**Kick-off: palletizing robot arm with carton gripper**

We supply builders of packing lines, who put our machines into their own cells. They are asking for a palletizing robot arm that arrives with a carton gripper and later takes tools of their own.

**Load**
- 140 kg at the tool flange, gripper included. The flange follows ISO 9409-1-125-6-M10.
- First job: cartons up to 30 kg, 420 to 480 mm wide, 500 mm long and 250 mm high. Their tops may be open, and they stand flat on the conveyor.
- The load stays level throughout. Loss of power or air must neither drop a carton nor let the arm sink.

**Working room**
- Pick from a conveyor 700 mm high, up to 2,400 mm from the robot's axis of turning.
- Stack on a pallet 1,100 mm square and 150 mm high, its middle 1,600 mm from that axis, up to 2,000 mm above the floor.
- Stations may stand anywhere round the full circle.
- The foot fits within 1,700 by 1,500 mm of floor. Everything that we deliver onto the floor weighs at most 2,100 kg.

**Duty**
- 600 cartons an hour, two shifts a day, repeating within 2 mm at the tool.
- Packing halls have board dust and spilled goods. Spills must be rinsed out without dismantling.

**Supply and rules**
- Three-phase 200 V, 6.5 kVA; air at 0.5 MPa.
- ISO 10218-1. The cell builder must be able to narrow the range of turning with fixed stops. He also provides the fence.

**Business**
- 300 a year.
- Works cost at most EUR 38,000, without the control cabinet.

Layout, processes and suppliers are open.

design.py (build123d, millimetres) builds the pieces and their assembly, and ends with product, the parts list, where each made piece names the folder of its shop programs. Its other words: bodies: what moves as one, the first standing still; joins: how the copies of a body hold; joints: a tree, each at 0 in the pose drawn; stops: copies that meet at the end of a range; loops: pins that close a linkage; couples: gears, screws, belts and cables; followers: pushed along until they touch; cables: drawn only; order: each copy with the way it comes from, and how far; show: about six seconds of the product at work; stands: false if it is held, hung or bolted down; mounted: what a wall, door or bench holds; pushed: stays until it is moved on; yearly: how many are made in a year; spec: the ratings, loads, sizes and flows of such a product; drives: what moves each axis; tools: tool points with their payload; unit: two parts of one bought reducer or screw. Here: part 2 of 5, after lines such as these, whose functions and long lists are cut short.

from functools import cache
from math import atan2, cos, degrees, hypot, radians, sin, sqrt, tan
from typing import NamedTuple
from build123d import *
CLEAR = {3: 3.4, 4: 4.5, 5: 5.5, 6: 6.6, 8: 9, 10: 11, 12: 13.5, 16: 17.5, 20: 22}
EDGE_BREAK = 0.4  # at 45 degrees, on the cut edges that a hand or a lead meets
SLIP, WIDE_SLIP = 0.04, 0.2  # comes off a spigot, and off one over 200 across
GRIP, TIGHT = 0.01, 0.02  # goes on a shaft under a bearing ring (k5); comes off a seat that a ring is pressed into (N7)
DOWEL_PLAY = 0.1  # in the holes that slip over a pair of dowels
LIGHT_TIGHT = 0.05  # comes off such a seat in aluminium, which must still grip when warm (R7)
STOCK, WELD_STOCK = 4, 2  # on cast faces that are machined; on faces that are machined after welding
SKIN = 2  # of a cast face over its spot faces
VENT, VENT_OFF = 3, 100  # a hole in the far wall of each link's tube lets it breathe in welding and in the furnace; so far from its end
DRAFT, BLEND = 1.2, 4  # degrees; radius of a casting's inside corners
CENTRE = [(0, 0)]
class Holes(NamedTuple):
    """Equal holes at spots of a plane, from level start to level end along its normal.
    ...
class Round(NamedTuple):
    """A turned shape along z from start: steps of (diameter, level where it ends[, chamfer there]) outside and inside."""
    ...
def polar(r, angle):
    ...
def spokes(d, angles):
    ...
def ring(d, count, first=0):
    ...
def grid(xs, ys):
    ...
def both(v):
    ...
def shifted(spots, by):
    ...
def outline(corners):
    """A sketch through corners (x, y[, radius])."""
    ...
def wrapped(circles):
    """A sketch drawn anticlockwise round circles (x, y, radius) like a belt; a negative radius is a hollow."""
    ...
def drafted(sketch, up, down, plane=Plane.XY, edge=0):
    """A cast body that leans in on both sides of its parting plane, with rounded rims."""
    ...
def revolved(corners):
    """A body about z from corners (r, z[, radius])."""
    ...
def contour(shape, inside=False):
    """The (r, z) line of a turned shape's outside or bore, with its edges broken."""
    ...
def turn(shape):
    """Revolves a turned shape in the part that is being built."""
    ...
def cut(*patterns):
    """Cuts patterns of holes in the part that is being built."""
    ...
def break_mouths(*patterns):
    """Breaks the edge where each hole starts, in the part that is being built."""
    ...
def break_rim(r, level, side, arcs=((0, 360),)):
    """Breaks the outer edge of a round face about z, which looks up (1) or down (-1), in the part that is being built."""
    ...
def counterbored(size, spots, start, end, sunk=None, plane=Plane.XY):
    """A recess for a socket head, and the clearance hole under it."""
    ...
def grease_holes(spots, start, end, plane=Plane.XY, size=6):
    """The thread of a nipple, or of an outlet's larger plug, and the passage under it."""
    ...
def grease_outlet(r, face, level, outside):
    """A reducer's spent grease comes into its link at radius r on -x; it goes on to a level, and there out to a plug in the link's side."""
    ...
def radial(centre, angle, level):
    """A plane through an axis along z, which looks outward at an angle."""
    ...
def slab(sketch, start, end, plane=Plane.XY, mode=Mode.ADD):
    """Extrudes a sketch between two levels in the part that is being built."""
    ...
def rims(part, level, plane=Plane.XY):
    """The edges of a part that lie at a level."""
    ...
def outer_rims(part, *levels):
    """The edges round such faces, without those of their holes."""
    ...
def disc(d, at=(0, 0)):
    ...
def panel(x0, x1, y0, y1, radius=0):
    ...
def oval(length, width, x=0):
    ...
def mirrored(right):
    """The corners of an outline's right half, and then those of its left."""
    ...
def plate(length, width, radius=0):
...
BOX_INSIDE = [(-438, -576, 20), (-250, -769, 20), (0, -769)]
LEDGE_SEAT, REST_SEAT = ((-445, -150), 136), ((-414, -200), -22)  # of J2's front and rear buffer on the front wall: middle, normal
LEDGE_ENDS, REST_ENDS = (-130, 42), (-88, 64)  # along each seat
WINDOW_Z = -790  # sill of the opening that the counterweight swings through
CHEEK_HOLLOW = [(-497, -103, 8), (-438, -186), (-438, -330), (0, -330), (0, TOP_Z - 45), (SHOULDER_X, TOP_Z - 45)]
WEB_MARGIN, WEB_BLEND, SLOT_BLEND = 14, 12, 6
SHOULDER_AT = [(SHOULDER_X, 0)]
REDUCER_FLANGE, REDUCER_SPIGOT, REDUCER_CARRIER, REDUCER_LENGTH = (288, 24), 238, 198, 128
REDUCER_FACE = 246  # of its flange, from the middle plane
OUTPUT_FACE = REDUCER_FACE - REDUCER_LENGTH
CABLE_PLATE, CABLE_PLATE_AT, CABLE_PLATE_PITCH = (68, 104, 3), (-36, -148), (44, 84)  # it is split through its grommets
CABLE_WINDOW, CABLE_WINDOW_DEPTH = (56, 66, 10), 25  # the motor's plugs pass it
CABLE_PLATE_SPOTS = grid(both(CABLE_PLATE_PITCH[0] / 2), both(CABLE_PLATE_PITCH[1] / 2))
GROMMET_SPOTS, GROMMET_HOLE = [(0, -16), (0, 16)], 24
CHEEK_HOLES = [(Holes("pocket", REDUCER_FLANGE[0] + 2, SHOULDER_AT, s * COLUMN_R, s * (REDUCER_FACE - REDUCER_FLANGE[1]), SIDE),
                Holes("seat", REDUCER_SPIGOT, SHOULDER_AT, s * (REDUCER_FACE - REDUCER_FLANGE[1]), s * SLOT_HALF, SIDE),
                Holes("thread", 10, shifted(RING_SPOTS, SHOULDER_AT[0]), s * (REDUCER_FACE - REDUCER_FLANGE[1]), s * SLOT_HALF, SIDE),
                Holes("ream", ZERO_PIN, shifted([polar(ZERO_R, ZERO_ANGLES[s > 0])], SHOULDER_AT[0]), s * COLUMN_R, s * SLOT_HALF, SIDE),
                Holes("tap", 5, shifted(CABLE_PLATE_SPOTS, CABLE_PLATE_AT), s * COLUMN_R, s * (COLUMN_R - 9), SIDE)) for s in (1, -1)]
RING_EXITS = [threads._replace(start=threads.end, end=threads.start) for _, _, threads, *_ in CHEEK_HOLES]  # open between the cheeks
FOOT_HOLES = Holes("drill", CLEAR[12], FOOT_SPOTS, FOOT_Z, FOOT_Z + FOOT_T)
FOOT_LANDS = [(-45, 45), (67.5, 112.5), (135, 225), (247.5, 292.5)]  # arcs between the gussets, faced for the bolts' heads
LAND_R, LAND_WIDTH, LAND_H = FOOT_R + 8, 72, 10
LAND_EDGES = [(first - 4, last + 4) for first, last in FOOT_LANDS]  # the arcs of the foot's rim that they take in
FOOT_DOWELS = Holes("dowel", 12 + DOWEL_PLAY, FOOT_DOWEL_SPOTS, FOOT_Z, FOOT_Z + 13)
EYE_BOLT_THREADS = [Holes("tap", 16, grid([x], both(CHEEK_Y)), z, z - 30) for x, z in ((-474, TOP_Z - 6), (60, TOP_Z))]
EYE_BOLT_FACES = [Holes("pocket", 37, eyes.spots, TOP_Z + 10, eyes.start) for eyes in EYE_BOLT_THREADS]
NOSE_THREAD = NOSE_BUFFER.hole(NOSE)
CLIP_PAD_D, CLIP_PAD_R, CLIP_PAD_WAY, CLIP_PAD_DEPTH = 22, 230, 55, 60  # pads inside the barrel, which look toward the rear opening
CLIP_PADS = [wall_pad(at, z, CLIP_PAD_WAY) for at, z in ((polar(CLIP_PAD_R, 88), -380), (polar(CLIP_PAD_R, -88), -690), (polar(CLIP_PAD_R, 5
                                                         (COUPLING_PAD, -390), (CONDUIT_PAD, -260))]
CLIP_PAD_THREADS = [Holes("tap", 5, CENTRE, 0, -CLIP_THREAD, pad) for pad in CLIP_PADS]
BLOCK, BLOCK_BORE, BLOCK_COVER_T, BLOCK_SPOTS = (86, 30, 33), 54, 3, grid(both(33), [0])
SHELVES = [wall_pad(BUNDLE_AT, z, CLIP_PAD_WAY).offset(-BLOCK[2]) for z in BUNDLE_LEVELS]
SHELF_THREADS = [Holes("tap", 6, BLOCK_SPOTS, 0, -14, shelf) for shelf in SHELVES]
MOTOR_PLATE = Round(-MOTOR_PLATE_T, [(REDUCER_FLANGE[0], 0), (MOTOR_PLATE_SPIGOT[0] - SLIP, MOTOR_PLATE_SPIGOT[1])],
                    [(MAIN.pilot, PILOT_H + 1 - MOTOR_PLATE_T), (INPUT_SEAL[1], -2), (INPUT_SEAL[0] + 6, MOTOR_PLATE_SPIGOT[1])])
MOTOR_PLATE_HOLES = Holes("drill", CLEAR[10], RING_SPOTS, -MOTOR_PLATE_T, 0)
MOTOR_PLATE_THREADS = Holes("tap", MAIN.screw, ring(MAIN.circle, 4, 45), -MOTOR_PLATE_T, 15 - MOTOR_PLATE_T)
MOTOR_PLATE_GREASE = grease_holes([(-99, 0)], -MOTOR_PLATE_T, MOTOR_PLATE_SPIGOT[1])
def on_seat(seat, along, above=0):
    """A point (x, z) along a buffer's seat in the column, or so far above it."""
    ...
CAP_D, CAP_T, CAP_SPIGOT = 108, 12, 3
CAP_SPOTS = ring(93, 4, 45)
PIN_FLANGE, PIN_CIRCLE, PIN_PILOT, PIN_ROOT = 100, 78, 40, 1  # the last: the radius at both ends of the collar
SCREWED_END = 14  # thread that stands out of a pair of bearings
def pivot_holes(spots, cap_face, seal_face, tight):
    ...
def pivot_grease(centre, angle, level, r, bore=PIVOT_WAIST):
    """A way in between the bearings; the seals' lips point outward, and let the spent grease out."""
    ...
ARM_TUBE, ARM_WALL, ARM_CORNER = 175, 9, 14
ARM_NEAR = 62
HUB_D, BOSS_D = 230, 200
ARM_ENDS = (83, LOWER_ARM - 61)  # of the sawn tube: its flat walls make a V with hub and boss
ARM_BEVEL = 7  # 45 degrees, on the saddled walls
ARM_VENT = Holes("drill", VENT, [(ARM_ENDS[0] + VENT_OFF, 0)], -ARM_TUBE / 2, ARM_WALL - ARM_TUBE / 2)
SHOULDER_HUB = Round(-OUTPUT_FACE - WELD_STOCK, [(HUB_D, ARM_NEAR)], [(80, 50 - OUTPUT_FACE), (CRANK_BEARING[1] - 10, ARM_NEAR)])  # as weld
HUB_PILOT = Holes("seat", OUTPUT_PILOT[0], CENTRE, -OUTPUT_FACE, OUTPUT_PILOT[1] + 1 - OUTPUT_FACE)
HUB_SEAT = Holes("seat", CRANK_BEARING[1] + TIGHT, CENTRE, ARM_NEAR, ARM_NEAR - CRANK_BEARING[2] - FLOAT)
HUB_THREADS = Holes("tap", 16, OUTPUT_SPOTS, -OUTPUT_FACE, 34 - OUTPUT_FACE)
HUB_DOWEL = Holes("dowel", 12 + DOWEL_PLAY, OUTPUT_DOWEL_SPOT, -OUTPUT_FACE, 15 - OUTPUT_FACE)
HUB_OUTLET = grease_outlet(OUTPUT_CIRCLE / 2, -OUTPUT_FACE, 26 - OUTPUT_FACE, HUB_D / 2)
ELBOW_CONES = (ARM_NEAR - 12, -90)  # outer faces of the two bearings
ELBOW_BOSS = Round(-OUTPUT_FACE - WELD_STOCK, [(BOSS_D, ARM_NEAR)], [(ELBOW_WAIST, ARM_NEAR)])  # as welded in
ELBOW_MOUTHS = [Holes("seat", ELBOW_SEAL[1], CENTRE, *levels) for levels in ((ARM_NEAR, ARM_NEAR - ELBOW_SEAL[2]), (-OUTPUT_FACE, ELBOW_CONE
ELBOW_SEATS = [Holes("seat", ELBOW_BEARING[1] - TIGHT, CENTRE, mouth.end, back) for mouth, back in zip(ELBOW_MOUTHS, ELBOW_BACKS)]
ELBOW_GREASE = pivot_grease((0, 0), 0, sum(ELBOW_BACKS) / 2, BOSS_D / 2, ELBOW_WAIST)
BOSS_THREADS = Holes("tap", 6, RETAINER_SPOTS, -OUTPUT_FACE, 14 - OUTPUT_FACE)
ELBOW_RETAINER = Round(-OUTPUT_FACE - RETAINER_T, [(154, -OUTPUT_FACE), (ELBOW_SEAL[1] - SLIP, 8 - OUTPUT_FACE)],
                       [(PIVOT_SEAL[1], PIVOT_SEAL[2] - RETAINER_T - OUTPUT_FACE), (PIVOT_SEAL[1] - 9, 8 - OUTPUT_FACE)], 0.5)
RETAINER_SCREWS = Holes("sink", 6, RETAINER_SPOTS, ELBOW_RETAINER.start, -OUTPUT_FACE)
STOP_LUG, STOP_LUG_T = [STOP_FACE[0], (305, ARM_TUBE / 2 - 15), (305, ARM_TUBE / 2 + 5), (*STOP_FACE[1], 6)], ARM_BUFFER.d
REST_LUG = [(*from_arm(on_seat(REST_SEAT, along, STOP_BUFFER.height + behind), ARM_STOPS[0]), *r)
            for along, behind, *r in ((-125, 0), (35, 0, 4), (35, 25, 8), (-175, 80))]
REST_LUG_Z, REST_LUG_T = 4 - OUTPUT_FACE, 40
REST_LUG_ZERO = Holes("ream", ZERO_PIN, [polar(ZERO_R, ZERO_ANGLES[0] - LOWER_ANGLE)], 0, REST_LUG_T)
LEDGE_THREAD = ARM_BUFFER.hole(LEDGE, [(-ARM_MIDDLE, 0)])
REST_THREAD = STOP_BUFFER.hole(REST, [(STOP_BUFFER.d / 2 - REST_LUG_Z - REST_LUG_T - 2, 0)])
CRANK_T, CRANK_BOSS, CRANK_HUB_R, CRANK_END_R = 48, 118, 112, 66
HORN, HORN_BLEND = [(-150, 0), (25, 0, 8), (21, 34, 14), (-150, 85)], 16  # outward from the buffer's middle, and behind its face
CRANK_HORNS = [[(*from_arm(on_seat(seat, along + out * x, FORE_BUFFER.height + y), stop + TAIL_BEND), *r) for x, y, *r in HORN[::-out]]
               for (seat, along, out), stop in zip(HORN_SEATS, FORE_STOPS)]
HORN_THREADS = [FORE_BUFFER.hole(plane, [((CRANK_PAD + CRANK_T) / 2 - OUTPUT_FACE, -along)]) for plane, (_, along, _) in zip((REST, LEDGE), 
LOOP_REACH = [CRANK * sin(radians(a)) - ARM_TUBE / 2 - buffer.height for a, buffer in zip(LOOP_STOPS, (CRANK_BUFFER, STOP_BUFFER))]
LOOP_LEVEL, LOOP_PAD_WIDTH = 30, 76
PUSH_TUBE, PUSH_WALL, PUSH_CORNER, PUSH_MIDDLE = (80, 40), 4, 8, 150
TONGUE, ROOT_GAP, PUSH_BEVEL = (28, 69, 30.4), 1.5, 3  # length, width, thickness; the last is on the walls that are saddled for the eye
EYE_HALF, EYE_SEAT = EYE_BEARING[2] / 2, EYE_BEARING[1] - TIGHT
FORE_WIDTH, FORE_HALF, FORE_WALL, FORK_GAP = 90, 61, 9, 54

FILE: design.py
FORE_FAR, FORE_NEAR = PUSH_MIDDLE - FORE_WIDTH / 2, PUSH_MIDDLE + FORE_WIDTH / 2
FORE_BOSS_D, FORE_BOSS_FACE, FORK_R = 120, ARM_NEAR + 4, 68
FORE_SIDE = [(-FOREARM, 0, FORE_HALF), (110, -FORE_HALF - 300, -300), (*TAIL, FORK_R), (-90, -150, 260), (-420, FORE_HALF + 150, -150)]
FORK_SIDE = [(150, -40), (150, -150),  # the gap for the push link, whose roof ends 10 short of the eye
             *[(TAIL[0] + x, TAIL[1] + y) for x, y in ((110, -100), (110, 95), (-25, 95), (-25, 60), (-100, 70))]]
FORE_HOLLOW = (75 - FOREARM, TAIL[0] - 85)
# Both side walls swell inward toward the elbow's boss, where the near one passes under the recess for the shaft's flange
HAUNCH_T, HAUNCH_RUN, HAUNCH_BLEND = 22, 90, 100  # their thickness at the boss, the length of the slope, and the radius at its foot
FORE_BOSS_BLEND, RECESS_ROOT = 12, 1  # radii: from the boss into the far wall, and in the corner of the recess
# Core holes on the far side, in the half that bends least. A rim carries the wall's stress round each; the cover's screws lie in its lee
FORE_WINDOW, FORE_WINDOW_X, FORE_RIM, FORE_RIM_T = (90, 40), (-1140, -720), (170, 76), 20
FORE_COVER, FORE_COVER_T = (136, 60), 2
FORE_COVER_SPOTS = grid(both(58), [0])
FORE_COVER_THREADS = Holes("tap", 5, [p for x in FORE_WINDOW_X for p in shifted(FORE_COVER_SPOTS, (x, 0))], FORE_FAR - SKIN, FORE_FAR - SKIN + 10)
FORE_TIE_HOLES = Holes("drill", 8, grid([FORE_HOLLOW[0] - 10], both(42)) + grid([FORE_HOLLOW[1] + 12], (-70, -10)), FORE_NEAR + SKIN,
                       FORE_FAR - SKIN)  # for the fixture
WRIST_AT = [(-FOREARM, 0)]
WRIST_BOSS_D, WRIST_BOSS_FACE = 116, FORE_NEAR + 20  # it spreads the wrist's bearings
WRIST_PIVOT = pivot_holes(WRIST_AT, WRIST_BOSS_FACE, FORE_FAR, LIGHT_TIGHT)
WRIST_PIVOT_GREASE = pivot_grease(WRIST_AT[0], 180, PUSH_MIDDLE + 10, FORE_HALF)
SHAFT_FLANGE, SHAFT_SPOTS = (114, 11), ring(97, 8, 22.5)
SHAFT_RECESS = Holes("pocket", SHAFT_FLANGE[0] + 1, CENTRE, FORE_NEAR, FORE_NEAR - 8)
SHAFT_SEAT = Holes("seat", 80, CENTRE, SHAFT_RECESS.end, FORE_BOSS_FACE)
SHAFT_THREADS = Holes("tap", 8, SHAFT_SPOTS, SHAFT_RECESS.end, SHAFT_RECESS.end - 22)
FORK_BORE = Holes("seat", 55, [TAIL], FORE_NEAR, FORE_FAR)
FORK_PIN_SPOTS = ring(74, 4, 45)
FORK_THREADS = Holes("thread", 8, shifted(FORK_PIN_SPOTS, TAIL), FORE_NEAR, PUSH_MIDDLE + FORK_GAP / 2)
NEAR_FACES = [Holes("pocket", d, spots, FORE_NEAR + SKIN, FORE_NEAR) for d, spots in ((124, CENTRE), (100, [TAIL]))]
FAR_FACES = [Holes("pocket", d, spots, FORE_FAR - SKIN, FORE_FAR) for d, spots in ((PIN_FLANGE + 10, WRIST_AT), (72, [TAIL]))]
FORK_STOP, FORK_STOP_ANGLE = (95, 70), TAIL_BEND + 90 + LOOP_STOPS[1]  # the block for the loop's buffer, clamped on the pin
FORK_STOP_BORE = Holes("seat", EYE_BEARING[0], CENTRE, FORE_FAR - 3, LOOP_LEVEL - STOP_BUFFER.d / 2)
FORK_STOP_THREAD = STOP_BUFFER.hole(radial((LOOP_REACH[1], 0), 0, LOOP_LEVEL))
FORK_STOP_DOWEL = Holes("dowel", 8, [(46, 0)], FORK_STOP_BORE.start, FORK_STOP_BORE.start - 12)
FORK_DOWEL = Holes("dowel", 8 + DOWEL_PLAY, shifted([polar(FORK_STOP_DOWEL.spots[0][0], FORK_STOP_ANGLE)], TAIL), FORE_FAR - SKIN, FORE_FAR + 10)
FORK_PIN = Round(FORK_STOP_BORE.end - SCREWED_END,
                 [(FORK_NUT[0], FORK_STOP_BORE.end + 1), (FORK_NUT[0] - 2.4, FORK_STOP_BORE.end + 4),  # M45 x 1.5
                  (EYE_BEARING[0] - SLIP, FORE_FAR), (EYE_BEARING[0] + GRIP, PUSH_MIDDLE + EYE_HALF),
                  (FORK_BORE.d - 0.02, FORE_NEAR), (96, FORE_NEAR + 8)])
FORK_PIN_SCREWS = Holes("sink", 8, FORK_PIN_SPOTS, FORK_PIN.end, FORE_NEAR)
FORK_SLEEVE = Round(FORK_STOP_BORE.start, [(FORK_BORE.d - SLIP, PUSH_MIDDLE - EYE_HALF)], [(EYE_BEARING[0] + 0.08, PUSH_MIDDLE - EYE_HALF)], 0.5)

# ---------------------------------------------------------------- Bell crank and levelling rods

BELL_FACE, BELL_HUB, BELL_HUB_R, LEVER_T, LEVER_R = -128, 70, 62, 24, 28
BELL_PIVOT = pivot_holes(CENTRE, BELL_FACE - BELL_HUB, BELL_FACE + SKIN, LIGHT_TIGHT)
BELL_GREASE = pivot_grease((0, 0), -90, BELL_FACE - BELL_HUB / 2 - 1, BELL_HUB_R - 0.5)
BELL_WINDOW = [(-72, 116, 10), (146, 108, 10), (12, 70, 40)]
ROD_D, ROD_WALL, ROD_EYE_D, ROD_EYE_T, ROD_FLAT, ROD_GAP = 32, 3, 72, 40, 29, 1
ROD_SPIGOT = Round(ROD_FLAT, [(ROD_D - 2 * ROD_WALL - 0.2, ROD_EYE_D / 2)])  # it centres the tube, and backs the weld's root
ROD_VENT = Holes("drill", VENT, [(ROD_FLAT + ROOT_GAP + VENT_OFF, 0)], -ROD_D / 2, ROD_WALL - ROD_D / 2)
ROD_HALF, ROD_SEAT = ROD_BEARING[2], ROD_BEARING[1] - TIGHT
ROD_EYE = Round(-ROD_EYE_T / 2, [(ROD_EYE_D, ROD_EYE_T / 2)],
                [(ROD_BEARING[1] - 5, -ROD_HALF), (ROD_SEAT, ROD_HALF), (49.5, ROD_HALF + 1.85), (ROD_SEAT, ROD_EYE_T / 2)], 0.3)
ROD_OFFSET = ROD_EYE_T / 2 + ROD_GAP  # from a lever's face to its rod's middle
FRONT_ROD_Z, REAR_ROD_Z = BELL_FACE + ROD_OFFSET, BELL_FACE - LEVER_T - ROD_OFFSET
ROD_NUT_Z = -ROD_OFFSET - LEVER_T
ROD_PIN_FLATS = (24, 8)  # for the spanner that holds it against its nut: width, height
ROD_PIN = Round(ROD_NUT_Z - 30, [(20, ROD_NUT_Z - 1), (17.6, ROD_NUT_Z + 2),  # M20 x 1.5
                                 (ROD_BEARING[0] - GRIP, ROD_HALF), (32, ROD_EYE_T / 2 + 1 + ROD_PIN_FLATS[1])], edge=0.5)
ROD_SPACER = Round(-ROD_OFFSET, [(32, -ROD_HALF)], [(ROD_BEARING[0] + 0.1, -ROD_HALF)], 0.4)
BELL_PINS = Holes("ream", ROD_BEARING[0], [FRONT_LEVER, REAR_LEVER], BELL_FACE - LEVER_T, BELL_FACE)
BELL_PIN_FACES = [Holes("pocket", ROD_EYE_D + 12, BELL_PINS.spots, level + way * SKIN, level)
                  for level, way in ((BELL_FACE - LEVER_T, -1), (BELL_FACE, 1))]
BELL_TIE_HOLES = Holes("drill", 8, [(-80, 148), (130, 136)], BELL_FACE + SKIN, BELL_FACE - LEVER_T - SKIN)  # for the fixture
BELL_CLIP_THREADS = Holes("tap", 5, grid((64, 4), [140]), BELL_FACE + SKIN, BELL_FACE + SKIN - 16)  # for the conduit's two clips
CLIP_SPACER = (15, 50)  # it holds the conduit in front of the rods' pins
ANCHOR_FOOT, ANCHOR_FACE = (130, 60, 20), ROD_OFFSET - REAR_ROD_Z
ANCHOR_X, ANCHOR_H = SHOULDER_X + REAR_LEVER[0], REAR_LEVER[1] - TOP_Z
ANCHOR_SCREWS = Holes("drill", CLEAR[12], grid(both(50), [36]), ANCHOR_FOOT[2], 0)
ANCHOR_DOWELS = Holes("ream", 8 + DOWEL_PLAY, grid(both(50), [12]), 0, ANCHOR_FOOT[2])
ANCHOR_PIN = Holes("ream", ROD_BEARING[0], [(0, ANCHOR_H)], 0, -LEVER_T, SIDE)
ANCHOR_THREADS = Holes("tap", 12, shifted(ANCHOR_SCREWS.spots, (ANCHOR_X, ANCHOR_FACE)), TOP_Z, TOP_Z - 24)
ANCHOR_SEATS = Holes("dowel", 8, shifted(ANCHOR_DOWELS.spots, (ANCHOR_X, ANCHOR_FACE)), TOP_Z, TOP_Z - 12)

SHAFT_FACE, BELL_NUT_Z = SHAFT_RECESS.end + SHAFT_FLANGE[1], BELL_PIVOT.collar - BELL_PIVOT.span
ELBOW_SHAFT = Round(BELL_NUT_Z - SCREWED_END,
                    [(PIVOT_NUT[0], BELL_NUT_Z + 1), (PIVOT_NUT[0] - 2.4, BELL_NUT_Z + 4),  # M50 x 1.5
                     (PIVOT_BEARING[0] - GRIP, BELL_PIVOT.collar), (PIVOT_SEAL[0], ELBOW_CONES[1] - 17),
                     (ELBOW_NUT[0], ELBOW_CONES[1] + 1), (ELBOW_NUT[0] - 3, ELBOW_CONES[1] + 5),  # M70 x 2
                     (ELBOW_BEARING[0] - GRIP, FORE_BOSS_FACE), (SHAFT_SEAT.d - 0.02, SHAFT_RECESS.end),
                     (SHAFT_FLANGE[0], SHAFT_FACE), (40, SHAFT_FACE + 8.5)])
# The shaft's greatest moment reverses at each swing of J1. There it has a wide root, and a sleeve over this backs the bearing and carries the seal.
SHAFT_ROOT = 4
SHAFT_ROOTS = [(ELBOW_SHAFT.outer[k][0] / 2, ELBOW_SHAFT.outer[k][1], -r) for k, r in ((2, PIN_ROOT), (3, PIN_ROOT), (6, SHAFT_ROOT), (7, PIN_ROOT))]
ELBOW_SLEEVE = Round(ELBOW_CONES[0], [(ELBOW_SEAL[0], FORE_BOSS_FACE)], [(ELBOW_BEARING[0] + SLIP, FORE_BOSS_FACE, SHAFT_ROOT + 0.5)], 0.5)
SHAFT_SCREWS = Holes("drill", CLEAR[8], SHAFT_SPOTS, SHAFT_FACE, SHAFT_RECESS.end)
SHAFT_COVER_THREAD = Holes("tap", 8, CENTRE, ELBOW_SHAFT.end, ELBOW_SHAFT.end - 16)
ELBOW_COVER = Round(FORE_NEAR + 0.5, [(120, ELBOW_SHAFT.end + 6, 2.5)], [(SHAFT_FLANGE[0] + 0.4, ELBOW_SHAFT.end), (0, ELBOW_SHAFT.end + 6)], 0.4)
COVER_SCREW = Holes("sink", 8, CENTRE, ELBOW_COVER.end, ELBOW_SHAFT.end)

# ---------------------------------------------------------------- Wrist, from its pivot; y is up

UPRIGHT = Plane.ZX
WRIST_HALF, WRIST_TOP, WRIST_BOTTOM, WRIST_EAR_R = 95, 15, -65, 56
WRIST_NEAR, WRIST_FAR = 87, FRONT_ROD_Z + ROD_OFFSET
WRIST_CHANNEL = SMALL.flange / 2 + 2
WRIST_PARTING = WRIST_FAR + LEVER_T / 2
WRIST_FLANGE, WRIST_SPIGOT, WRIST_CARRIER, WRIST_OUTPUT = (160, 16), (126, 20), 104, -110
WRIST_SPOTS, CARRIER_FLANGE_SPOTS = ring(143, 8, 22.5), ring(56, 6)
WRIST_MOTOR_PILOT = Holes("seat", SMALL.pilot, CENTRE, WRIST_TOP, WRIST_TOP - PILOT_H - 1, UPRIGHT)
WRIST_SEAL_SEAT = Holes("seat", WRIST_SEAL[1], CENTRE, WRIST_MOTOR_PILOT.end, -15, UPRIGHT)
WRIST_MOTOR_THREADS = Holes("tap", SMALL.screw, ring(SMALL.circle, 4, 45), WRIST_TOP, WRIST_TOP - 16, UPRIGHT)
WRIST_REDUCER_SEAT = Holes("seat", WRIST_SPIGOT[0], CENTRE, WRIST_BOTTOM, WRIST_BOTTOM + WRIST_SPIGOT[1] + 1, UPRIGHT)
WRIST_REDUCER_THREADS = Holes("tap", 8, WRIST_SPOTS, WRIST_BOTTOM, WRIST_BOTTOM + 16, UPRIGHT)
WRIST_LEVER = [(-52, 8, 42), (*FRONT_LEVER, LEVER_R - 2)]
WRIST_CHAMBER = (118, 150, 24)
WRIST_GREASE = grease_holes([(-62, -27)], WRIST_FAR, WRIST_FAR + 34)
WRIST_ZERO = Holes("dowel", SLIM_ZERO_PIN, [(0, -CAP_D / 2 - 4.5)], WRIST_FAR, WRIST_FAR + 8)  # a gauge with two pins joins it to the flange's
WRIST_CLIP_THREAD = Holes("tap", 5, [(70, -50)], WRIST_FAR, WRIST_FAR + CLIP_THREAD)
WRIST_PIN_SEAT = Holes("seat", PIN_PILOT, CENTRE, WRIST_NEAR, WRIST_NEAR - 7)
WRIST_PIN_THREADS = Holes("tap", 8, ring(PIN_CIRCLE, 8), WRIST_NEAR, WRIST_NEAR - 19.5)
WRIST_CAP_SEAT = Holes("seat", PIVOT_BEARING[1], CENTRE, WRIST_FAR, WRIST_FAR + CAP_SPIGOT + 1)
WRIST_CAP_THREADS = Holes("tap", 5, CAP_SPOTS, WRIST_FAR, WRIST_FAR + 12)
WRIST_LEVER_PIN = Holes("ream", ROD_BEARING[0], [FRONT_LEVER], WRIST_FAR, WRIST_FAR + LEVER_T)
WRIST_LEVER_FACE = Holes("pocket", 70, [FRONT_LEVER], WRIST_LEVER_PIN.end + STOCK, WRIST_LEVER_PIN.end)
WRIST_TIE_HOLES = [Holes("drill", 8, [(-104, 66), (-132, 97)], WRIST_LEVER_PIN.end + STOCK, WRIST_FAR - STOCK),  # for the fixtures
                   Holes("drill", 8, grid(both(40), both(WRIST_HALF - 9)), WRIST_TOP + 2 * STOCK, WRIST_BOTTOM - 6, UPRIGHT)]
WRIST_PIN = Round(WRIST_NEAR - 6, [(PIN_PILOT - SLIP, WRIST_NEAR), (PIN_FLANGE, FORE_FAR - 2), (PIVOT_SEAL[0], WRIST_PIVOT.collar),
                                   *WRIST_PIVOT.journal(WRIST_PIVOT.collar)])
WRIST_PIN_SCREWS = counterbored(8, WRIST_PIN_THREADS.spots, WRIST_PIN.outer[1][1], WRIST_NEAR, sunk=8.5)

TOOL_FACE, TOOL_D, TOOL_RECESS, TOOL_CIRCLE = -135, 160, (80, 8), 125  # ISO 9409-1-125-6-M10
TOOL_FLANGE = Round(TOOL_FACE, [(TOOL_D, TOOL_FACE + 20), (146, WRIST_OUTPUT + 4)],
                    [(TOOL_RECESS[0], TOOL_FACE + TOOL_RECESS[1]), (24, WRIST_OUTPUT), (WRIST_CARRIER, WRIST_OUTPUT + 4)])
TOOL_SPOTS, TOOL_DOWEL_SPOT = ring(TOOL_CIRCLE, 6, 30), ring(TOOL_CIRCLE, 1)

TOOL_THREADS = Holes("tap", 10, TOOL_SPOTS, TOOL_FACE, TOOL_FACE + 19)
TOOL_DOWEL = Holes("dowel", 10, TOOL_DOWEL_SPOT, TOOL_FACE, TOOL_FACE + 11)
TOOL_SCREWS = counterbored(10, CARRIER_FLANGE_SPOTS, TOOL_FACE + TOOL_RECESS[1], WRIST_OUTPUT, sunk=10)
TOOL_CLOCKING = Holes("dowel", 6 + DOWEL_PLAY, ring(84, 1, 30), WRIST_OUTPUT, WRIST_OUTPUT - 8)
TOOL_ZERO = Holes("dowel", SLIM_ZERO_PIN, CENTRE, TOOL_D / 2, TOOL_D / 2 - 8, radial((0, 0), 90 - CELL_ANGLE, TOOL_FACE + 9))
TOOL_OUTLET = grease_outlet(45, WRIST_OUTPUT, TOOL_FACE + 12, TOOL_D / 2)
CENTRING_RING = Round(-7, [(TOOL_RECESS[0] - SLIP, TOOL_RECESS[1] - 0.2)], [(64, TOOL_RECESS[1] - 0.2)])

# ---------------------------------------------------------------- Gripper, about the tool axis

TOP_PLATE, BEAM, BEAM_Y = (340, 450, 20), (740, 25, 80), 212.5
BEAM_TOP = TOOL_FACE - TOP_PLATE[2]
BEAM_MIDDLE, BEAM_BOTTOM = BEAM_TOP - BEAM[2] / 2, BEAM_TOP - BEAM[2]
END_BAR, END_LEVELS = (TOP_PLATE[1], BEAM[2], 15), both(24)
JAW, JAW_CORNER, JAW_PAD_T, JAW_TOP = (470, 234, 10), 10, 6, -326
JAW_BAR, GUIDE_H = (130, 472, 15), 24  # size 15 profile rail
BAR_TOP = BEAM_BOTTOM - GUIDE_H
BAR_BOTTOM = BAR_TOP - JAW_BAR[2]
SLIDE_X, FIXED_X, JAW_SETBACK = 240, -271, 4  # middles of the two bars; a jaw's back lies so far outside
STROKE, OPENS = 160, 50
POST, POST_T, POST_Y = [(-62, 0), (-62, -10), (-16, -50), (JAW_SETBACK, -50), (JAW_SETBACK, -232), (30, -232, 4), (56, -20), (56, 0)], 20, 168
POST_SPOTS, JAW_LEVELS = (-42, -2, 38), (-72, -132, -192)
CYLINDER, CYLINDER_PITCH, CYLINDER_NOSE, CYLINDER_X = (75, 121 + STROKE), 56.5, (45, 28), -86  # ISO 15552, 63 bore
MOUNT, LUG = (130, BEAM[2], 20), (64, 90, 20)
GUIDE_RAIL, GUIDE_X, GUIDE_PITCH, GUIDE_SUNK = (340, 15, 15), 200, 60, 5.3
GUIDE_SPOTS = [(GUIDE_PITCH * (k - 2.5), 0) for k in range(6)]
CARRIAGE, CARRIAGE_X, CARRIAGE_SPOTS = (61, 47), both(34), grid(both(15), both(19))
SPACER_SPOTS = both(45)
VALVE, VALVE_STEP, VALVE_AT, VALVE_SPOTS = (118, 78, 36), 22, (-326, BEAM_MIDDLE - 4), grid(both(28), [12])
# The valve's leads and air come from inside the frame, through the side beam; the sockets are for the tool cable and three sensors
VALVE_SOCKETS, VALVE_SOCKET_H = [(8, 12, 12), (-6, 22, 8), (-12, 12, 8), (-6, 2, 8)], 8  # x, y, thread
REGULATOR_D = 36
REGULATOR_X = (VALVE[0] + REGULATOR_D) / 2
SENSOR, SENSOR_PITCH, SENSOR_AT = (34, 36, 12), 24, (0, 60 - JAW[1] / 2)  # it looks through the sliding jaw, low on its middle line
TRAY_D, TRAY_H, TRAY_T, TRAY_HOLE, TRAY_CORNER = 400, 25, 2, TOOL_D + 4, 6  # it keeps the spiral of J4's lines
TRAY_SCREWS = Holes("drill", CLEAR[5], spokes(TRAY_D - 30, (60, 120, 240, 300)), TRAY_T, 0)
TRAY_CLIP_HOLE = Holes("drill", CLEAR[5], [(45, -155)], TRAY_T, 0)
LEAD_Y = TRAY_CLIP_HOLE.spots[0][1] - TOOL_LINES[0][0]
LEAD_SLOT = (-58, 36, LEAD_Y - 8, LEAD_Y + 8)  # the lines go down through tray and top plate, out of the forearm's way
TOP_SCREWS = counterbored(8, grid((-140, -50, 50, 140), both(BEAM_Y)) + grid([CYLINDER_X + MOUNT[2] / 2], both(52)), TOOL_FACE, BEAM_TOP)
TOP_FLANGE_SCREWS = counterbored(10, TOOL_SPOTS, BEAM_TOP, TOOL_FACE)
TOP_RECESS = Holes("seat", TOOL_RECESS[0], CENTRE, TOOL_FACE, TOOL_FACE + CENTRING_RING.start)
TOP_DOWEL = Holes("dowel", 10 + DOWEL_PLAY, TOOL_DOWEL_SPOT, TOOL_FACE, TOOL_FACE - 11)
TOP_TRAY_THREADS = Holes("tap", 5, TRAY_SCREWS.spots + TRAY_CLIP_HOLE.spots, TOOL_FACE, TOOL_FACE - CLIP_THREAD)
BEAM_TOP_THREADS = Holes("tap", 8, [(x, 0) for x, y in TOP_SCREWS[0].spots if y == BEAM_Y], BEAM_TOP, BEAM_TOP - 16)
BEAM_RAIL_THREADS = Holes("tap", 4, shifted(GUIDE_SPOTS, (GUIDE_X, 0)), BEAM_BOTTOM, BEAM_BOTTOM + 9)
BEAM_JAW_THREADS = Holes("tap", 8, [(FIXED_X + x, 0) for x in SPACER_SPOTS], BEAM_BOTTOM, BEAM_BOTTOM + 18)
BEAM_END_THREADS = [Holes("tap", 8, grid([0], [BEAM_MIDDLE + z for z in END_LEVELS]), s * BEAM[0] / 2, s * (BEAM[0] / 2 - 16), Plane.YZ)
                    for s in (1, -1)]
BEAM_VALVE_THREADS = Holes("tap", 5, shifted(VALVE_SPOTS, VALVE_AT), BEAM[1] / 2, BEAM[1] / 2 - 11, SIDE)
BEAM_WAYS = [Holes("drill", d, shifted([spot], VALVE_AT), *both(BEAM[1] / 2), SIDE)
             for d, spot in ((36, (0, VALVE_SPOTS[0][1])), (16, (REGULATOR_X, 0)))]
BEAM_CLIP_THREADS = Holes("tap", 5, [(-110, BEAM_TOP - 17), *grid((260, 20, -180), [BEAM_BOTTOM + 27])], -BEAM[1] / 2, CLIP_THREAD - BEAM[1] / 2, SIDE)
END_CLIP_THREAD = Holes("tap", 5, [(END_BAR[2] / 2, -180)], END_BAR[1] / 2, END_BAR[1] / 2 - CLIP_THREAD, UPRIGHT)
END_SCREWS = counterbored(8, grid(both(BEAM_Y), END_LEVELS), END_BAR[2], 0)
CYLINDER_SPOTS = grid(both(CYLINDER_PITCH / 2), both(CYLINDER_PITCH / 2))
MOUNT_SCREWS = counterbored(8, CYLINDER_SPOTS, MOUNT[2], 0)
MOUNT_BORE = Holes("seat", CYLINDER_NOSE[0], CENTRE, 0, MOUNT[2])
MOUNT_THREADS = Holes("tap", 8, grid([MOUNT[2] / 2], [y for x, y in TOP_SCREWS[0].spots[-2:]]), MOUNT[1] / 2, MOUNT[1] / 2 - 16, UPRIGHT)
BAR_POST_SCREWS = counterbored(8, grid(POST_SPOTS, both(POST_Y)), BAR_TOP, BAR_BOTTOM)
BAR_CARRIAGE_HOLES = Holes("drill", CLEAR[5], [p for at in grid(CARRIAGE_X, both(BEAM_Y)) for p in shifted(CARRIAGE_SPOTS, at)], BAR_BOTTOM, BAR_TOP)
BAR_LUG_HOLES = Holes("drill", CLEAR[8], grid([0], both(20)), BAR_BOTTOM, BAR_TOP)
BAR_BEAM_HOLES = Holes("drill", CLEAR[8], grid(SPACER_SPOTS, both(BEAM_Y)), BAR_BOTTOM, BAR_TOP)
SPACER_HOLES = Holes("drill", CLEAR[8], grid(SPACER_SPOTS, [0]), BEAM_BOTTOM, BAR_TOP)
LUG_THREADS = Holes("tap", 8, BAR_LUG_HOLES.spots, BAR_TOP, BAR_TOP + 17)
LUG_HOLE = Holes("drill", CLEAR[16], [(0, BEAM_MIDDLE)], LUG[2] / 2, -LUG[2] / 2, Plane.YZ)
POST_TOP_THREADS = Holes("tap", 8, grid([0], POST_SPOTS), 0, -16, UPRIGHT)
POST_JAW_THREADS = Holes("tap", 8, grid(JAW_LEVELS, [0]), JAW_SETBACK, JAW_SETBACK + 17, Plane.YZ)
POST_BACK = Edge.make_line(POST[6], POST[5][:2])
POST_CLIP_THREAD = Holes("tap", 5, CENTRE, 0, -CLIP_THREAD, Plane(POST_BACK @ 0.4, x_dir=(0, 0, 1), z_dir=(POST_BACK % 0).rotate(Axis.Z, 90)))
JAW_SCREWS = Holes("sink", 8, grid(both(POST_Y), [BAR_BOTTOM + z - JAW_TOP + JAW[1] / 2 for z in JAW_LEVELS]), JAW[2], 0)
JAW_WINDOW = Holes("drill", 14, [SENSOR_AT], JAW[2], 0)
JAW_SENSOR_THREADS = Holes("thread", 3, shifted(ring(SENSOR_PITCH, 2), SENSOR_AT), 0, JAW[2])


# ================================================================ Pedestal


def floor_plate_blank():
    with BuildPart() as part:
        slab(plate(*FLOOR_PLATE[:2], FLOOR_CORNER), 0, FLOOR_PLATE[2])
        cut(FLOOR_ANCHORS)
    return part.part


def make_floor_plate():
    with BuildPart() as part:
        add(floor_plate_blank())
        chamfer(outer_rims(part, FLOOR_PLATE[2]), EDGE_BREAK)
        cut(FLOOR_THREADS)
    return part.part


def make_foot_pad():
    with BuildPart() as part:
        slab(plate(PAD, PAD, 6), 0, PAD_T)
        cut(PAD_HOLES)
    return part.part


def box_tube(width, height, wall, corner, start, end, plane=Plane.XY):
    """Extrudes a rectangular hollow section in the part that is being built."""
    slab(plate(width, height, corner), start, end, plane)
    slab(plate(width - 2 * wall, height - 2 * wall, corner - wall), start, end, plane, Mode.SUBTRACT)


def make_leg():
    with BuildPart() as part:
        box_tube(LEG, LEG, LEG_WALL, 2 * LEG_WALL, 0, LEG_LENGTH)
    return part.part


def make_long_rail():
    with BuildPart() as part:
        box_tube(*RAIL, RAIL_WALL, 2 * RAIL_WALL, *both(LEG_X - LEG / 2), Plane.YZ)
    return part.part


def make_short_rail():
    with BuildPart() as part:
        box_tube(*RAIL, RAIL_WALL, 2 * RAIL_WALL, *both(LEG_Y - LEG / 2), Plane.YZ)
    return part.part


def table_top_blank():
    with BuildPart() as part:
        slab(plate(*TABLE[:2], 10), 0, TABLE[2])
        cut(HAND_HOLE)
    return part.part


def make_table_top():
    with BuildPart() as part:
        add(table_top_blank())
        chamfer(rims(part, 0) + rims(part, TABLE[2]), EDGE_BREAK)
        cut(TABLE_THREADS, TABLE_DOWELS, HAND_HOLE_THREADS)
    return part.part


def make_hand_hole_cover():
    with BuildPart() as part:
        slab(disc(HAND_COVER[0]), -HAND_COVER[1], 0)
        cut(HAND_COVER_SCREWS)
    return part.part


# ================================================================ Base and swivel


def recess_side():
    """The toggle's recess, from its pivot: two flanks that round off into a ledge."""
    flank = lambda y: (TOGGLE_NECK / 2 / cos(radians(TOGGLE_TILT)) + y * tan(radians(TOGGLE_TILT)), y)
    return outline(mirrored([flank(RECESS_FOOT), (*flank(RECESS_LEDGE), RECESS_SHOULDER), (BASE_R, RECESS_LEDGE), (BASE_R, BASE_H)]))


def base_body():
    """The drum as its pattern has it: four ears, the connector boss, the battery's pad, the toggle's recess and the cone for the turntable."""
    deck = DECK_Z + STOCK
    with BuildPart() as part:
        add(revolved([(0, -STOCK), (BASE_R + 3, -STOCK), (BASE_R - 3, BASE_H, 20), (MOUTH_R, BASE_H, 6), (DECK_R, deck, 8), (0, deck)]))
        ear = drafted(panel(BASE_R - 40, EAR_REACH, *both(EAR_WIDTH / 2), 32), EAR_T + STOCK, 0, Plane.XY.offset(-STOCK), edge=4)
        with Locations(*[Rot(0, 0, a) for a in EAR_ANGLES]):
            add(ear)
        add(drafted(panel(*both(PORT_BOSS[0] / 2 + 3), -PORT_FACE - 30, -MOUTH_R + 10, 12), PORT_BOSS[1] + STOCK, 0, Plane.XY.offset(-STOCK), edge=5))
        add(drafted(panel(*both(BATTERY_PAD[0] / 2), BASE_R - 30, BATTERY_PAD[1], 6), BATTERY_PAD[2] + STOCK, 0, Plane.XY.offset(-STOCK), edge=3))
        skim(PORT_FACE + STOCK, 1, SIDE)
        with BuildPart(mode=Mode.SUBTRACT) as recess:
            slab(recess_side(), -20, 60, TOGGLE_PLANE)
            skim(0, -1, RECESS_BACK)
            fillet(rims(recess, 0, RECESS_BACK), 2)
    return part.part


def base_room():
    """The core: the ribbed hollow under the deck, the reducer's bore and the connector window."""
    inside, under = BASE_R - BASE_WALL, DECK_Z - DECK_T
    with BuildPart() as part:
        add(revolved([(0, -STOCK), (inside - 12, -STOCK), (inside - 12, 16, 4), (inside + 2, 30, 8), (inside - 2, BASE_H - RIM_T, 8),
                      (MOUTH_R + 10, BASE_H - RIM_T, 8), (DECK_R + 6, under, 12),
                      (SWIVEL_SPIGOT / 2 - STOCK, under), (SWIVEL_SPIGOT / 2 - STOCK, DECK_Z + STOCK), (0, DECK_Z + STOCK)]))
        for a, t in BASE_RIBS.items():
            slab(outline([(DECK_R - 8, under + 10), (inside - 8, 22), (BASE_R, 22), (BASE_R, BASE_H), (DECK_R - 8, BASE_H)]), *both(t / 2),
                 SIDE.rotated((0, 0, a)), Mode.SUBTRACT)
        slab(panel(*both(PORT_WINDOW[0] / 2), PORT_Z - PORT_WINDOW[1] / 2, PORT_Z + PORT_WINDOW[1] / 2, 12), MOUTH_R - 6, PORT_FACE + 3 * STOCK, SIDE)
        slab(disc(EARTH_PAD[0], BASE_EARTH.spots[0]), DECK_R, EARTH_PAD[2], SIDE, Mode.SUBTRACT)
        slab(panel(-BASE_R, -RECESS_WALL, *both(BASE_R)), -STOCK, BASE_H, mode=Mode.SUBTRACT)
        slab(panel(-BASE_R, -DECK_R, *both(RECESS_BLOCK[0] / 2)), RECESS_BLOCK[1], BASE_H, mode=Mode.SUBTRACT)
    return part.part


def make_base():
    with BuildPart() as part:
        add(base_body())
        add(base_room(), mode=Mode.SUBTRACT)
        skim(0, -1)
        skim(PORT_FACE, 1, SIDE)
        chamfer(rims(part, PORT_FACE, SIDE), EDGE_BREAK)
        cut(TOGGLE_CRADLE)
        add(TOGGLE_PLANE * revolved([(0, 0), (TRUNNION.outer[0][0] / 2, 0), *contour(TRUNNION)[2:], (0, TRUNNION.end)]))
        cut(DECK_FACE, DECK_BORE, DECK_THREADS, *BASE_SCREWS, BASE_DOWELS, PORT_THREADS, BASE_EARTH, TOGGLE_THREAD, RIM_THREADS, BASE_ZERO, BASE_DRAIN,
            BASE_WEEPS, BATTERY_THREADS, BATTERY_WAY)
        break_mouths(BASE_SCREWS[0], RIM_THREADS)
    return part.part


def toggle_side():
    """An eye, a straight neck, and a head with a round nose on each side."""
    (x, y, r), hollow = TOGGLE_NOSE, TOGGLE_NECK / 2 + TOGGLE_BLEND
    return wrapped([(0, 0, TOGGLE_EYE_R), *mirrored([(hollow, TOGGLE_EYE_R + 2, -TOGGLE_BLEND), (hollow, y - 2 * r, -TOGGLE_BLEND), (x, y, r)])])


def make_swivel_toggle():
    with BuildPart() as part:
        slab(toggle_side(), 0, TOGGLE_T)
        chamfer(outer_rims(part, 0, TOGGLE_T), EDGE_BREAK)
        cut(TOGGLE_BORE)
    return part.part


def make_connector_plate():
    with BuildPart() as part:
        slab(plate(*PORT_PLATE[:2], 6), 0, PORT_PLATE[2])
        chamfer(outer_rims(part, PORT_PLATE[2]), EDGE_BREAK)
        cut(PLATE_HOLES, *PLATE_SOCKETS, PLATE_SOCKET_THREADS, PLATE_AIR, PLATE_EARTH, PLATE_STANDOFFS)
    return part.part


def make_connector_gasket():
    with BuildPart() as part:
        slab(plate(*PORT_PLATE[:2], 6), 0, GASKET_T)
        slab(plate(*PORT_WINDOW, 12), 0, GASKET_T, mode=Mode.SUBTRACT)
        cut(PLATE_HOLES)
    return part.part


def make_battery_board():
    with BuildPart() as part:
        slab(plate(*BOARD[:2]), 0, BOARD[2])
        cut(Holes("drill", BOARD_HOLE, BOARD_SPOTS, BOARD[2], 0))
    return part.part


def make_cable_tube():
    with BuildPart() as part:
        turn(CABLE_TUBE)
        cut(TUBE_SCREWS)
    return part.part


def make_tube_liner():
    with BuildPart() as part:
        turn(TUBE_LINER)
        slab(panel(0, TUBE_BORE, *both(LINER_SLIT / 2)), TUBE_LINER.start, TUBE_LINER.end, mode=Mode.SUBTRACT)
    return part.part


def make_tube_collar():
    with BuildPart() as part:
        turn(TUBE_COLLAR)
    return part.part


def gear_outline(teeth):
    """Involute teeth of 20 degrees, with a tooth on +x; their tips are left to the blank."""
    pitch_r = MODULE * teeth / 2
    base_r, root_r, tip_r = pitch_r * cos(radians(20)), pitch_r - 1.25 * MODULE, pitch_r + 1.1 * MODULE
    roll = lambda r: (t := sqrt(max(r / base_r, 1) ** 2 - 1)) - atan2(t, 1)
    half = lambda r: 90 / teeth + degrees(roll(pitch_r) - roll(r) - BACKLASH / 4 / pitch_r)
    radii = [root_r + (tip_r - root_r) * k / 2 for k in range(3)]
    with BuildSketch() as sketch:
        with BuildLine():
            for a in (360 * k / teeth for k in range(teeth)):
                ThreePointArc(*[polar(r, a - half(r)) for r in radii])
                RadiusArc(polar(tip_r, a - half(tip_r)), polar(tip_r, a + half(tip_r)), -tip_r)
                ThreePointArc(*[polar(r, a + half(r)) for r in radii[::-1]])
                RadiusArc(polar(root_r, a + half(root_r)), polar(root_r, a + 360 / teeth - half(root_r)), -root_r)
        make_face()
    return sketch.sketch


def make_centre_gear():
    with BuildPart() as part:
        turn(CENTRE_GEAR)
        slab(gear_outline(GEAR_TEETH), CENTRE_GEAR.start, CENTRE_GEAR.end, mode=Mode.INTERSECT)
        cut(GEAR_SCREWS)
    return part.part


def keyway(servo, start, end):
    slab(panel(0, servo.shaft / 2 + KEYWAY_RISE, *both(servo.key[0] / 2)), start, end, mode=Mode.SUBTRACT)


def make_swivel_pinion():
    with BuildPart() as part:
        turn(PINION)
        slab(gear_outline(PINION_TEETH), PINION.start, PINION.end, mode=Mode.INTERSECT)
        keyway(MAIN, PINION.start, PINION.end)
    return part.part


def make_pinion_washer():
    with BuildPart() as part:
        turn(PINION_WASHER)
    return part.part


def turntable_body():
    """A bowl with a lobe under each bolt of the column and the dog of J1's stop; in its underside the gear chamber, with a boss for each screw."""
    top, foot = DISH_H + STOCK, -DISH_LIP - STOCK
    with BuildPart() as part:
        add(revolved([(0, foot), (HUB_R, foot), *DISH_SIDE, (DISH_R, top), (0, top)]))
        with Locations(*FOOT_SPOTS):
            add(drafted(disc(2 * LOBE_R), 0, LOBE_T + STOCK, Plane.XY.offset(top), edge=4))
        with Locations(Rot(0, 0, BASE_ANGLE)):
            add(drafted(outline([(x, -y, *r) for x, y, *r in DOG] + DOG[::-1]), 0, DOG_H + STOCK, Plane.XY.offset(top)))
        with BuildSketch(mode=Mode.PRIVATE) as chamber:
            Circle(CHAMBER_R)
            add(disc(2 * PINION_ROOM, PINION_AT))
            with Locations(*[Rot(0, 0, a) for a in CARRIER_ANGLES]):
                add(wrapped([(CARRIER_CIRCLE / 2, 0, BOLT_BOSS_R), (HUB_R, 0, BOLT_BOSS_R)]), mode=Mode.SUBTRACT)
            fillet(chamber.vertices().filter_by(lambda v: abs(hypot(v.X, v.Y) - CHAMBER_R) < 0.01), 2 * BLEND)
        add(drafted(chamber.sketch, CHAMBER_H - foot, 0, Plane.XY.offset(foot), edge=BLEND), mode=Mode.SUBTRACT)
    return part.part


def turntable_room():
    top, floor = DISH_H + STOCK, DISH_FLOOR + STOCK
    return revolved([(0, floor), (DISH_R - DISH_WALL - 7, floor, 6), (DISH_R - DISH_WALL, top), (0, top)])


def make_turntable():
    with BuildPart() as part:
        add(turntable_body())
        add(turntable_room(), mode=Mode.SUBTRACT)
        skim(-DISH_LIP, -1)
        skim(DISH_H, 1)  # the break on its outer edge isn't drawn
        for y in both(DOG_HALF + DOG_RELIEF / 2):
            slab(wrapped([(x, y, DOG_RELIEF / 2) for x in (TOGGLE_R, DOG[-1][0] + 10)]), DISH_H - DOG_H, DISH_H, Plane.XY.rotated((0, 0, BASE_ANGLE)),
                 Mode.SUBTRACT)
        cut(DISH_PILOT, DISH_FACE, *DISH_SCREWS, DISH_TUBE_SEAL, DISH_TUBE_WAY, DISH_MOTOR_PILOT, DISH_PINION_WAY, DISH_MOTOR_THREADS, DISH_GREASE,
            DISH_VENT, DISH_DRAINS, DISH_CLIP_THREAD, DISH_THREADS, DISH_DOWELS, DOG_THREAD, DOG_ZERO)
    return part.part


# ================================================================ Column and shoulder


def cheek_front(wall=0):
    """Front view of the cheeks, which swell out of the box on a slope; or of their hollow."""
    slope, lift = (CHEEK_Z - CHEEK_SLOPE_Z) / (COLUMN_R - BOX_HALF), 2 * wall
    right = [(BOX_HALF - 20, CHEEK_SLOPE_Z - 20 * slope + lift), (COLUMN_R - wall, CHEEK_Z - wall * slope + lift, 10),
             (COLUMN_R - wall, COLUMN_ROOM[2])]
    return outline(mirrored(right))

def box_blend():
    """Plan of the blend between a side of the box and the barrel."""
    x = -sqrt((COLUMN_R + BOX_BLEND) ** 2 - (BOX_HALF + BOX_BLEND) ** 2)
    on_barrel = Vector(x, BOX_HALF + BOX_BLEND).normalized() * COLUMN_R
    with BuildSketch() as sketch:
        with BuildLine():
            RadiusArc((x, BOX_HALF), on_barrel, -BOX_BLEND)
            Polyline(on_barrel, (on_barrel.X, BOX_HALF - 10), (x, BOX_HALF - 10), (x, BOX_HALF))
        make_face()
        mirror(about=Plane.XZ)
    return sketch.sketch


def column_body():
    """The barrel with its front box and two cheeks, parted in the middle plane."""
    with BuildPart() as part:
        slab(cheek_front(), COLUMN_ROOM[0], 0, Plane.YZ)
        slab(disc(2 * COLUMN_R), FOOT_Z + 2 * FOOT_T, COLUMN_ROOM[2])
        add(drafted(outline(COLUMN_SIDE), COLUMN_R + 1, COLUMN_R + 1, SIDE, edge=8), mode=Mode.INTERSECT)
        add(drafted(outline([(x, y, *(r or [12])) for x, y, *r in BOX_SIDE]), BOX_HALF, BOX_HALF, SIDE, edge=7))
        with BuildPart():
            slab(box_blend(), FOOT_Z, CHEEK_Z)
            add(drafted(panel(COLUMN_ROOM[0], 0, BOX_SIDE[1][1] + 8, 0), COLUMN_R, COLUMN_R, SIDE), mode=Mode.INTERSECT)
        add(revolved([(0, FOOT_Z - STOCK), (FOOT_R, FOOT_Z - STOCK), (FOOT_R, FOOT_Z + FOOT_T + SKIN), (COLUMN_R, FOOT_Z + FOOT_T + 8, 2 * BLEND),
                      (COLUMN_R, FOOT_Z + 2 * FOOT_T), (0, FOOT_Z + 2 * FOOT_T)]))
        for x in both(GUSSET_X):
            reach = sqrt(FOOT_R ** 2 - (GUSSET_X + GUSSET_T) ** 2)
            add(drafted(panel(x - GUSSET_T / 2 - 5, x + GUSSET_T / 2 + 5, FOOT_Z, FOOT_Z + FOOT_T + GUSSET_H, 12), reach, reach, SIDE, edge=4))
    return part.part


def column_slot():
    """Side view of the room that crank, push link and counterweight sweep."""
    (front, back, top), low = COLUMN_ROOM, on_seat(LEDGE_SEAT, LEDGE_ENDS[0])
    seats = [low, (*on_seat(LEDGE_SEAT, LEDGE_ENDS[1]), 5), (*on_seat(REST_SEAT, REST_ENDS[0]), 10), (*on_seat(REST_SEAT, REST_ENDS[1]), 30)]
    return outline([*seats, *BOX_INSIDE, (0, WINDOW_Z), (back, WINDOW_Z), (back, top), (front, top), (front, low[1])])


def cheek_hollow():
    """Side view of a cheek's hollow, without the reducer's ring and the web that ties it to the front wall."""
    web = [on_seat(seat, along, WEB_MARGIN) for seat, ends in ((REST_SEAT, REST_ENDS), (LEDGE_SEAT, LEDGE_ENDS)) for along in ends[::-1]]
    with BuildSketch() as sketch:
        add(outline(CHEEK_HOLLOW))
        add(disc(REDUCER_FLANGE[0] + 40, SHOULDER_AT[0]), mode=Mode.SUBTRACT)
        plain = sketch.vertices()
        add(outline([*web, (web[-1][0], FOOT_Z), (web[0][0], FOOT_Z)]), mode=Mode.SUBTRACT)
        fillet(sketch.vertices().filter_by(lambda v: all(v.distance_to(old) > 1 for old in plain)), WEB_BLEND)
    return sketch.sketch


def column_room():
    """The core: the hollows of the cheeks round the reducers' rings, the barrel, the slot and the bores."""
    with BuildPart() as part:
        slab(cheek_hollow(), *both(COLUMN_R), SIDE)
        slab(cheek_front(CHEEK_WALL), *COLUMN_ROOM[:2], Plane.YZ, Mode.INTERSECT)
        slab(panel(*COLUMN_ROOM[:2], *both(SLOT_HALF)), FOOT_Z, TOP_Z, mode=Mode.SUBTRACT)
        slab(disc(2 * (COLUMN_R - COLUMN_WALL)), FOOT_Z - 12, TOP_Z - 45)
        with BuildPart() as slot:
            slab(column_slot(), *both(SLOT_HALF), SIDE)
            fillet(slot.edges().filter_by(SIDE), SLOT_BLEND)
        for pad in CLIP_PADS:
            slab(disc(CLIP_PAD_D), 0, -CLIP_PAD_DEPTH, pad, Mode.SUBTRACT)
        for shelf in SHELVES:
            slab(oval(BLOCK[0], CLIP_PAD_D), 0, -CLIP_PAD_DEPTH, shelf, Mode.SUBTRACT)
        slab(disc(REDUCER_SPIGOT - 2 * STOCK, SHOULDER_AT[0]), *both(COLUMN_R), SIDE)
        for s in (1, -1):
            slab(disc(REDUCER_FLANGE[0] + 2 - 2 * STOCK, SHOULDER_AT[0]), s * (REDUCER_FACE - REDUCER_FLANGE[1] + STOCK), s * COLUMN_R, SIDE)
    return part.part


def make_column():
    with BuildPart() as part:
        add(column_body())
        add(column_room(), mode=Mode.SUBTRACT)
        skim(FOOT_Z, -1)
        slab(panel(ANCHOR_X - 75, 130, SLOT_HALF - 20, COLUMN_R + 5), TOP_Z, TOP_Z + 10, mode=Mode.SUBTRACT)
        with BuildSketch(Plane.XY.offset(FOOT_Z + FOOT_T)):
            for first, last in FOOT_LANDS:
                SlotArc(Edge.make_circle(LAND_R, start_angle=first, end_angle=last), LAND_WIDTH)
        extrude(amount=LAND_H, mode=Mode.SUBTRACT)
        break_rim(FOOT_R, FOOT_Z, -1)
        break_rim(FOOT_R, FOOT_Z + FOOT_T, 1, LAND_EDGES)
        for s in (1, -1):
            slab(Pos(*CABLE_PLATE_AT) * plate(*CABLE_WINDOW), s * COLUMN_R, s * (COLUMN_R - CABLE_WINDOW_DEPTH), SIDE, Mode.SUBTRACT)
        cut(*CHEEK_HOLES[0], *CHEEK_HOLES[1], FOOT_HOLES, FOOT_DOWELS, *EYE_BOLT_FACES, *EYE_BOLT_THREADS, ANCHOR_THREADS, ANCHOR_SEATS, LEDGE_THREAD,
            REST_THREAD, *HORN_THREADS, NOSE_THREAD, *CLIP_PAD_THREADS, *SHELF_THREADS)
        break_mouths(*[holes[0] for holes in CHEEK_HOLES], *RING_EXITS)
    return part.part


def make_motor_plate():
    with BuildPart() as part:
        turn(MOTOR_PLATE)
        cut(MOTOR_PLATE_HOLES, MOTOR_PLATE_THREADS, *MOTOR_PLATE_GREASE)
    return part.part


def make_cable_plate():
    """One of its two halves."""
    with BuildPart() as part:
        slab(plate(*CABLE_PLATE[:2], 5) & panel(0.1, CABLE_PLATE[0], *both(CABLE_PLATE[1])), 0, CABLE_PLATE[2])
        cut(Holes("drill", CLEAR[5], CABLE_PLATE_SPOTS, CABLE_PLATE[2], 0), Holes("drill", GROMMET_HOLE, GROMMET_SPOTS, CABLE_PLATE[2], 0))
    return part.part


def anchor_side():
    half, t = ANCHOR_FOOT[0] / 2, ANCHOR_FOOT[2]
    right = [(half, 0), (half, t), (LEVER_R, t, 11), (LEVER_R, ANCHOR_H + LEVER_R, LEVER_R - 1)]
    return outline(mirrored(right))


def make_rod_anchor():
    with BuildPart() as part:
        slab(anchor_side(), 0, -LEVER_T, SIDE)
        slab(panel(*both(ANCHOR_FOOT[0] / 2), 0, ANCHOR_FOOT[1]), 0, ANCHOR_FOOT[2])
        cut(ANCHOR_SCREWS, ANCHOR_DOWELS, ANCHOR_PIN)
    return part.part


# ================================================================ Lower arm


def saddle(d, x, height, bevel):
    """Hollows a tube's end for a round boss at x, and bevels it for the weld, in the part that is being built."""
    upper = [(d / 2, height / 2 - bevel), (d / 2 + bevel + 1, height / 2 + 1), (0, height / 2 + 1)]
    with Locations((x, 0)):
        add(revolved([(r, -z) for r, z in upper[::-1]] + upper), mode=Mode.SUBTRACT)


def make_arm_tube():
    with BuildPart() as part:
        box_tube(ARM_TUBE, ARM_TUBE, ARM_WALL, ARM_CORNER, *ARM_ENDS, Plane.YZ)
        for d, x in ((HUB_D, 0), (BOSS_D, LOWER_ARM)):
            saddle(d, x, ARM_TUBE, ARM_BEVEL)
        cut(ARM_VENT)
    return part.part


def make_shoulder_hub():
    with BuildPart() as part:
        turn(SHOULDER_HUB)
        skim(-OUTPUT_FACE, -1)
        chamfer(outer_rims(part, -OUTPUT_FACE), EDGE_BREAK)
        cut(HUB_PILOT, HUB_SEAT, HUB_THREADS, HUB_DOWEL, *HUB_OUTLET)
    return part.part


def make_elbow_boss():
    with BuildPart() as part:
        turn(ELBOW_BOSS)
        skim(-OUTPUT_FACE, -1)
        chamfer(outer_rims(part, -OUTPUT_FACE), EDGE_BREAK)
        cut(*ELBOW_MOUTHS, *ELBOW_SEATS, BOSS_THREADS, *ELBOW_GREASE)
    return part.part


def make_stop_lug():
    with BuildPart() as part:
        slab(outline(STOP_LUG) - panel(0, LOWER_ARM, 0, ARM_TUBE / 2), 0, STOP_LUG_T)
    return part.part


def make_rest_lug():
    with BuildPart() as part:
        slab(outline(REST_LUG) - disc(HUB_D), 0, REST_LUG_T)
        cut(REST_LUG_ZERO)
    return part.part


def make_elbow_retainer():
    with BuildPart() as part:
        turn(ELBOW_RETAINER)
        cut(RETAINER_SCREWS)
    return part.part


def make_elbow_shaft():
    with BuildPart() as part:
        turn(ELBOW_SHAFT)
        round_roots(part, SHAFT_ROOTS)
        cut(SHAFT_SCREWS, SHAFT_COVER_THREAD)
    return part.part


def make_elbow_sleeve():
    with BuildPart() as part:
        turn(ELBOW_SLEEVE)
    return part.part


def make_elbow_cover():
    with BuildPart() as part:
        turn(ELBOW_COVER)
        cut(COVER_SCREW)
    return part.part


# ================================================================ Crank, push link and counterweight


def crank_side():
    with BuildSketch() as sketch:
        add(wrapped([(0, 0, CRANK_HUB_R), (CRANK, 0, CRANK_END_R)]))
        plain = sketch.vertices()
        add([outline(horn) for horn in CRANK_HORNS])
        near_hub = sketch.vertices().filter_by(lambda v: hypot(v.X, v.Y) < CRANK_HUB_R + 30)
        fillet(near_hub.filter_by(lambda v: all(v.distance_to(old) > 1 for old in plain)), HORN_BLEND)
    return sketch.sketch
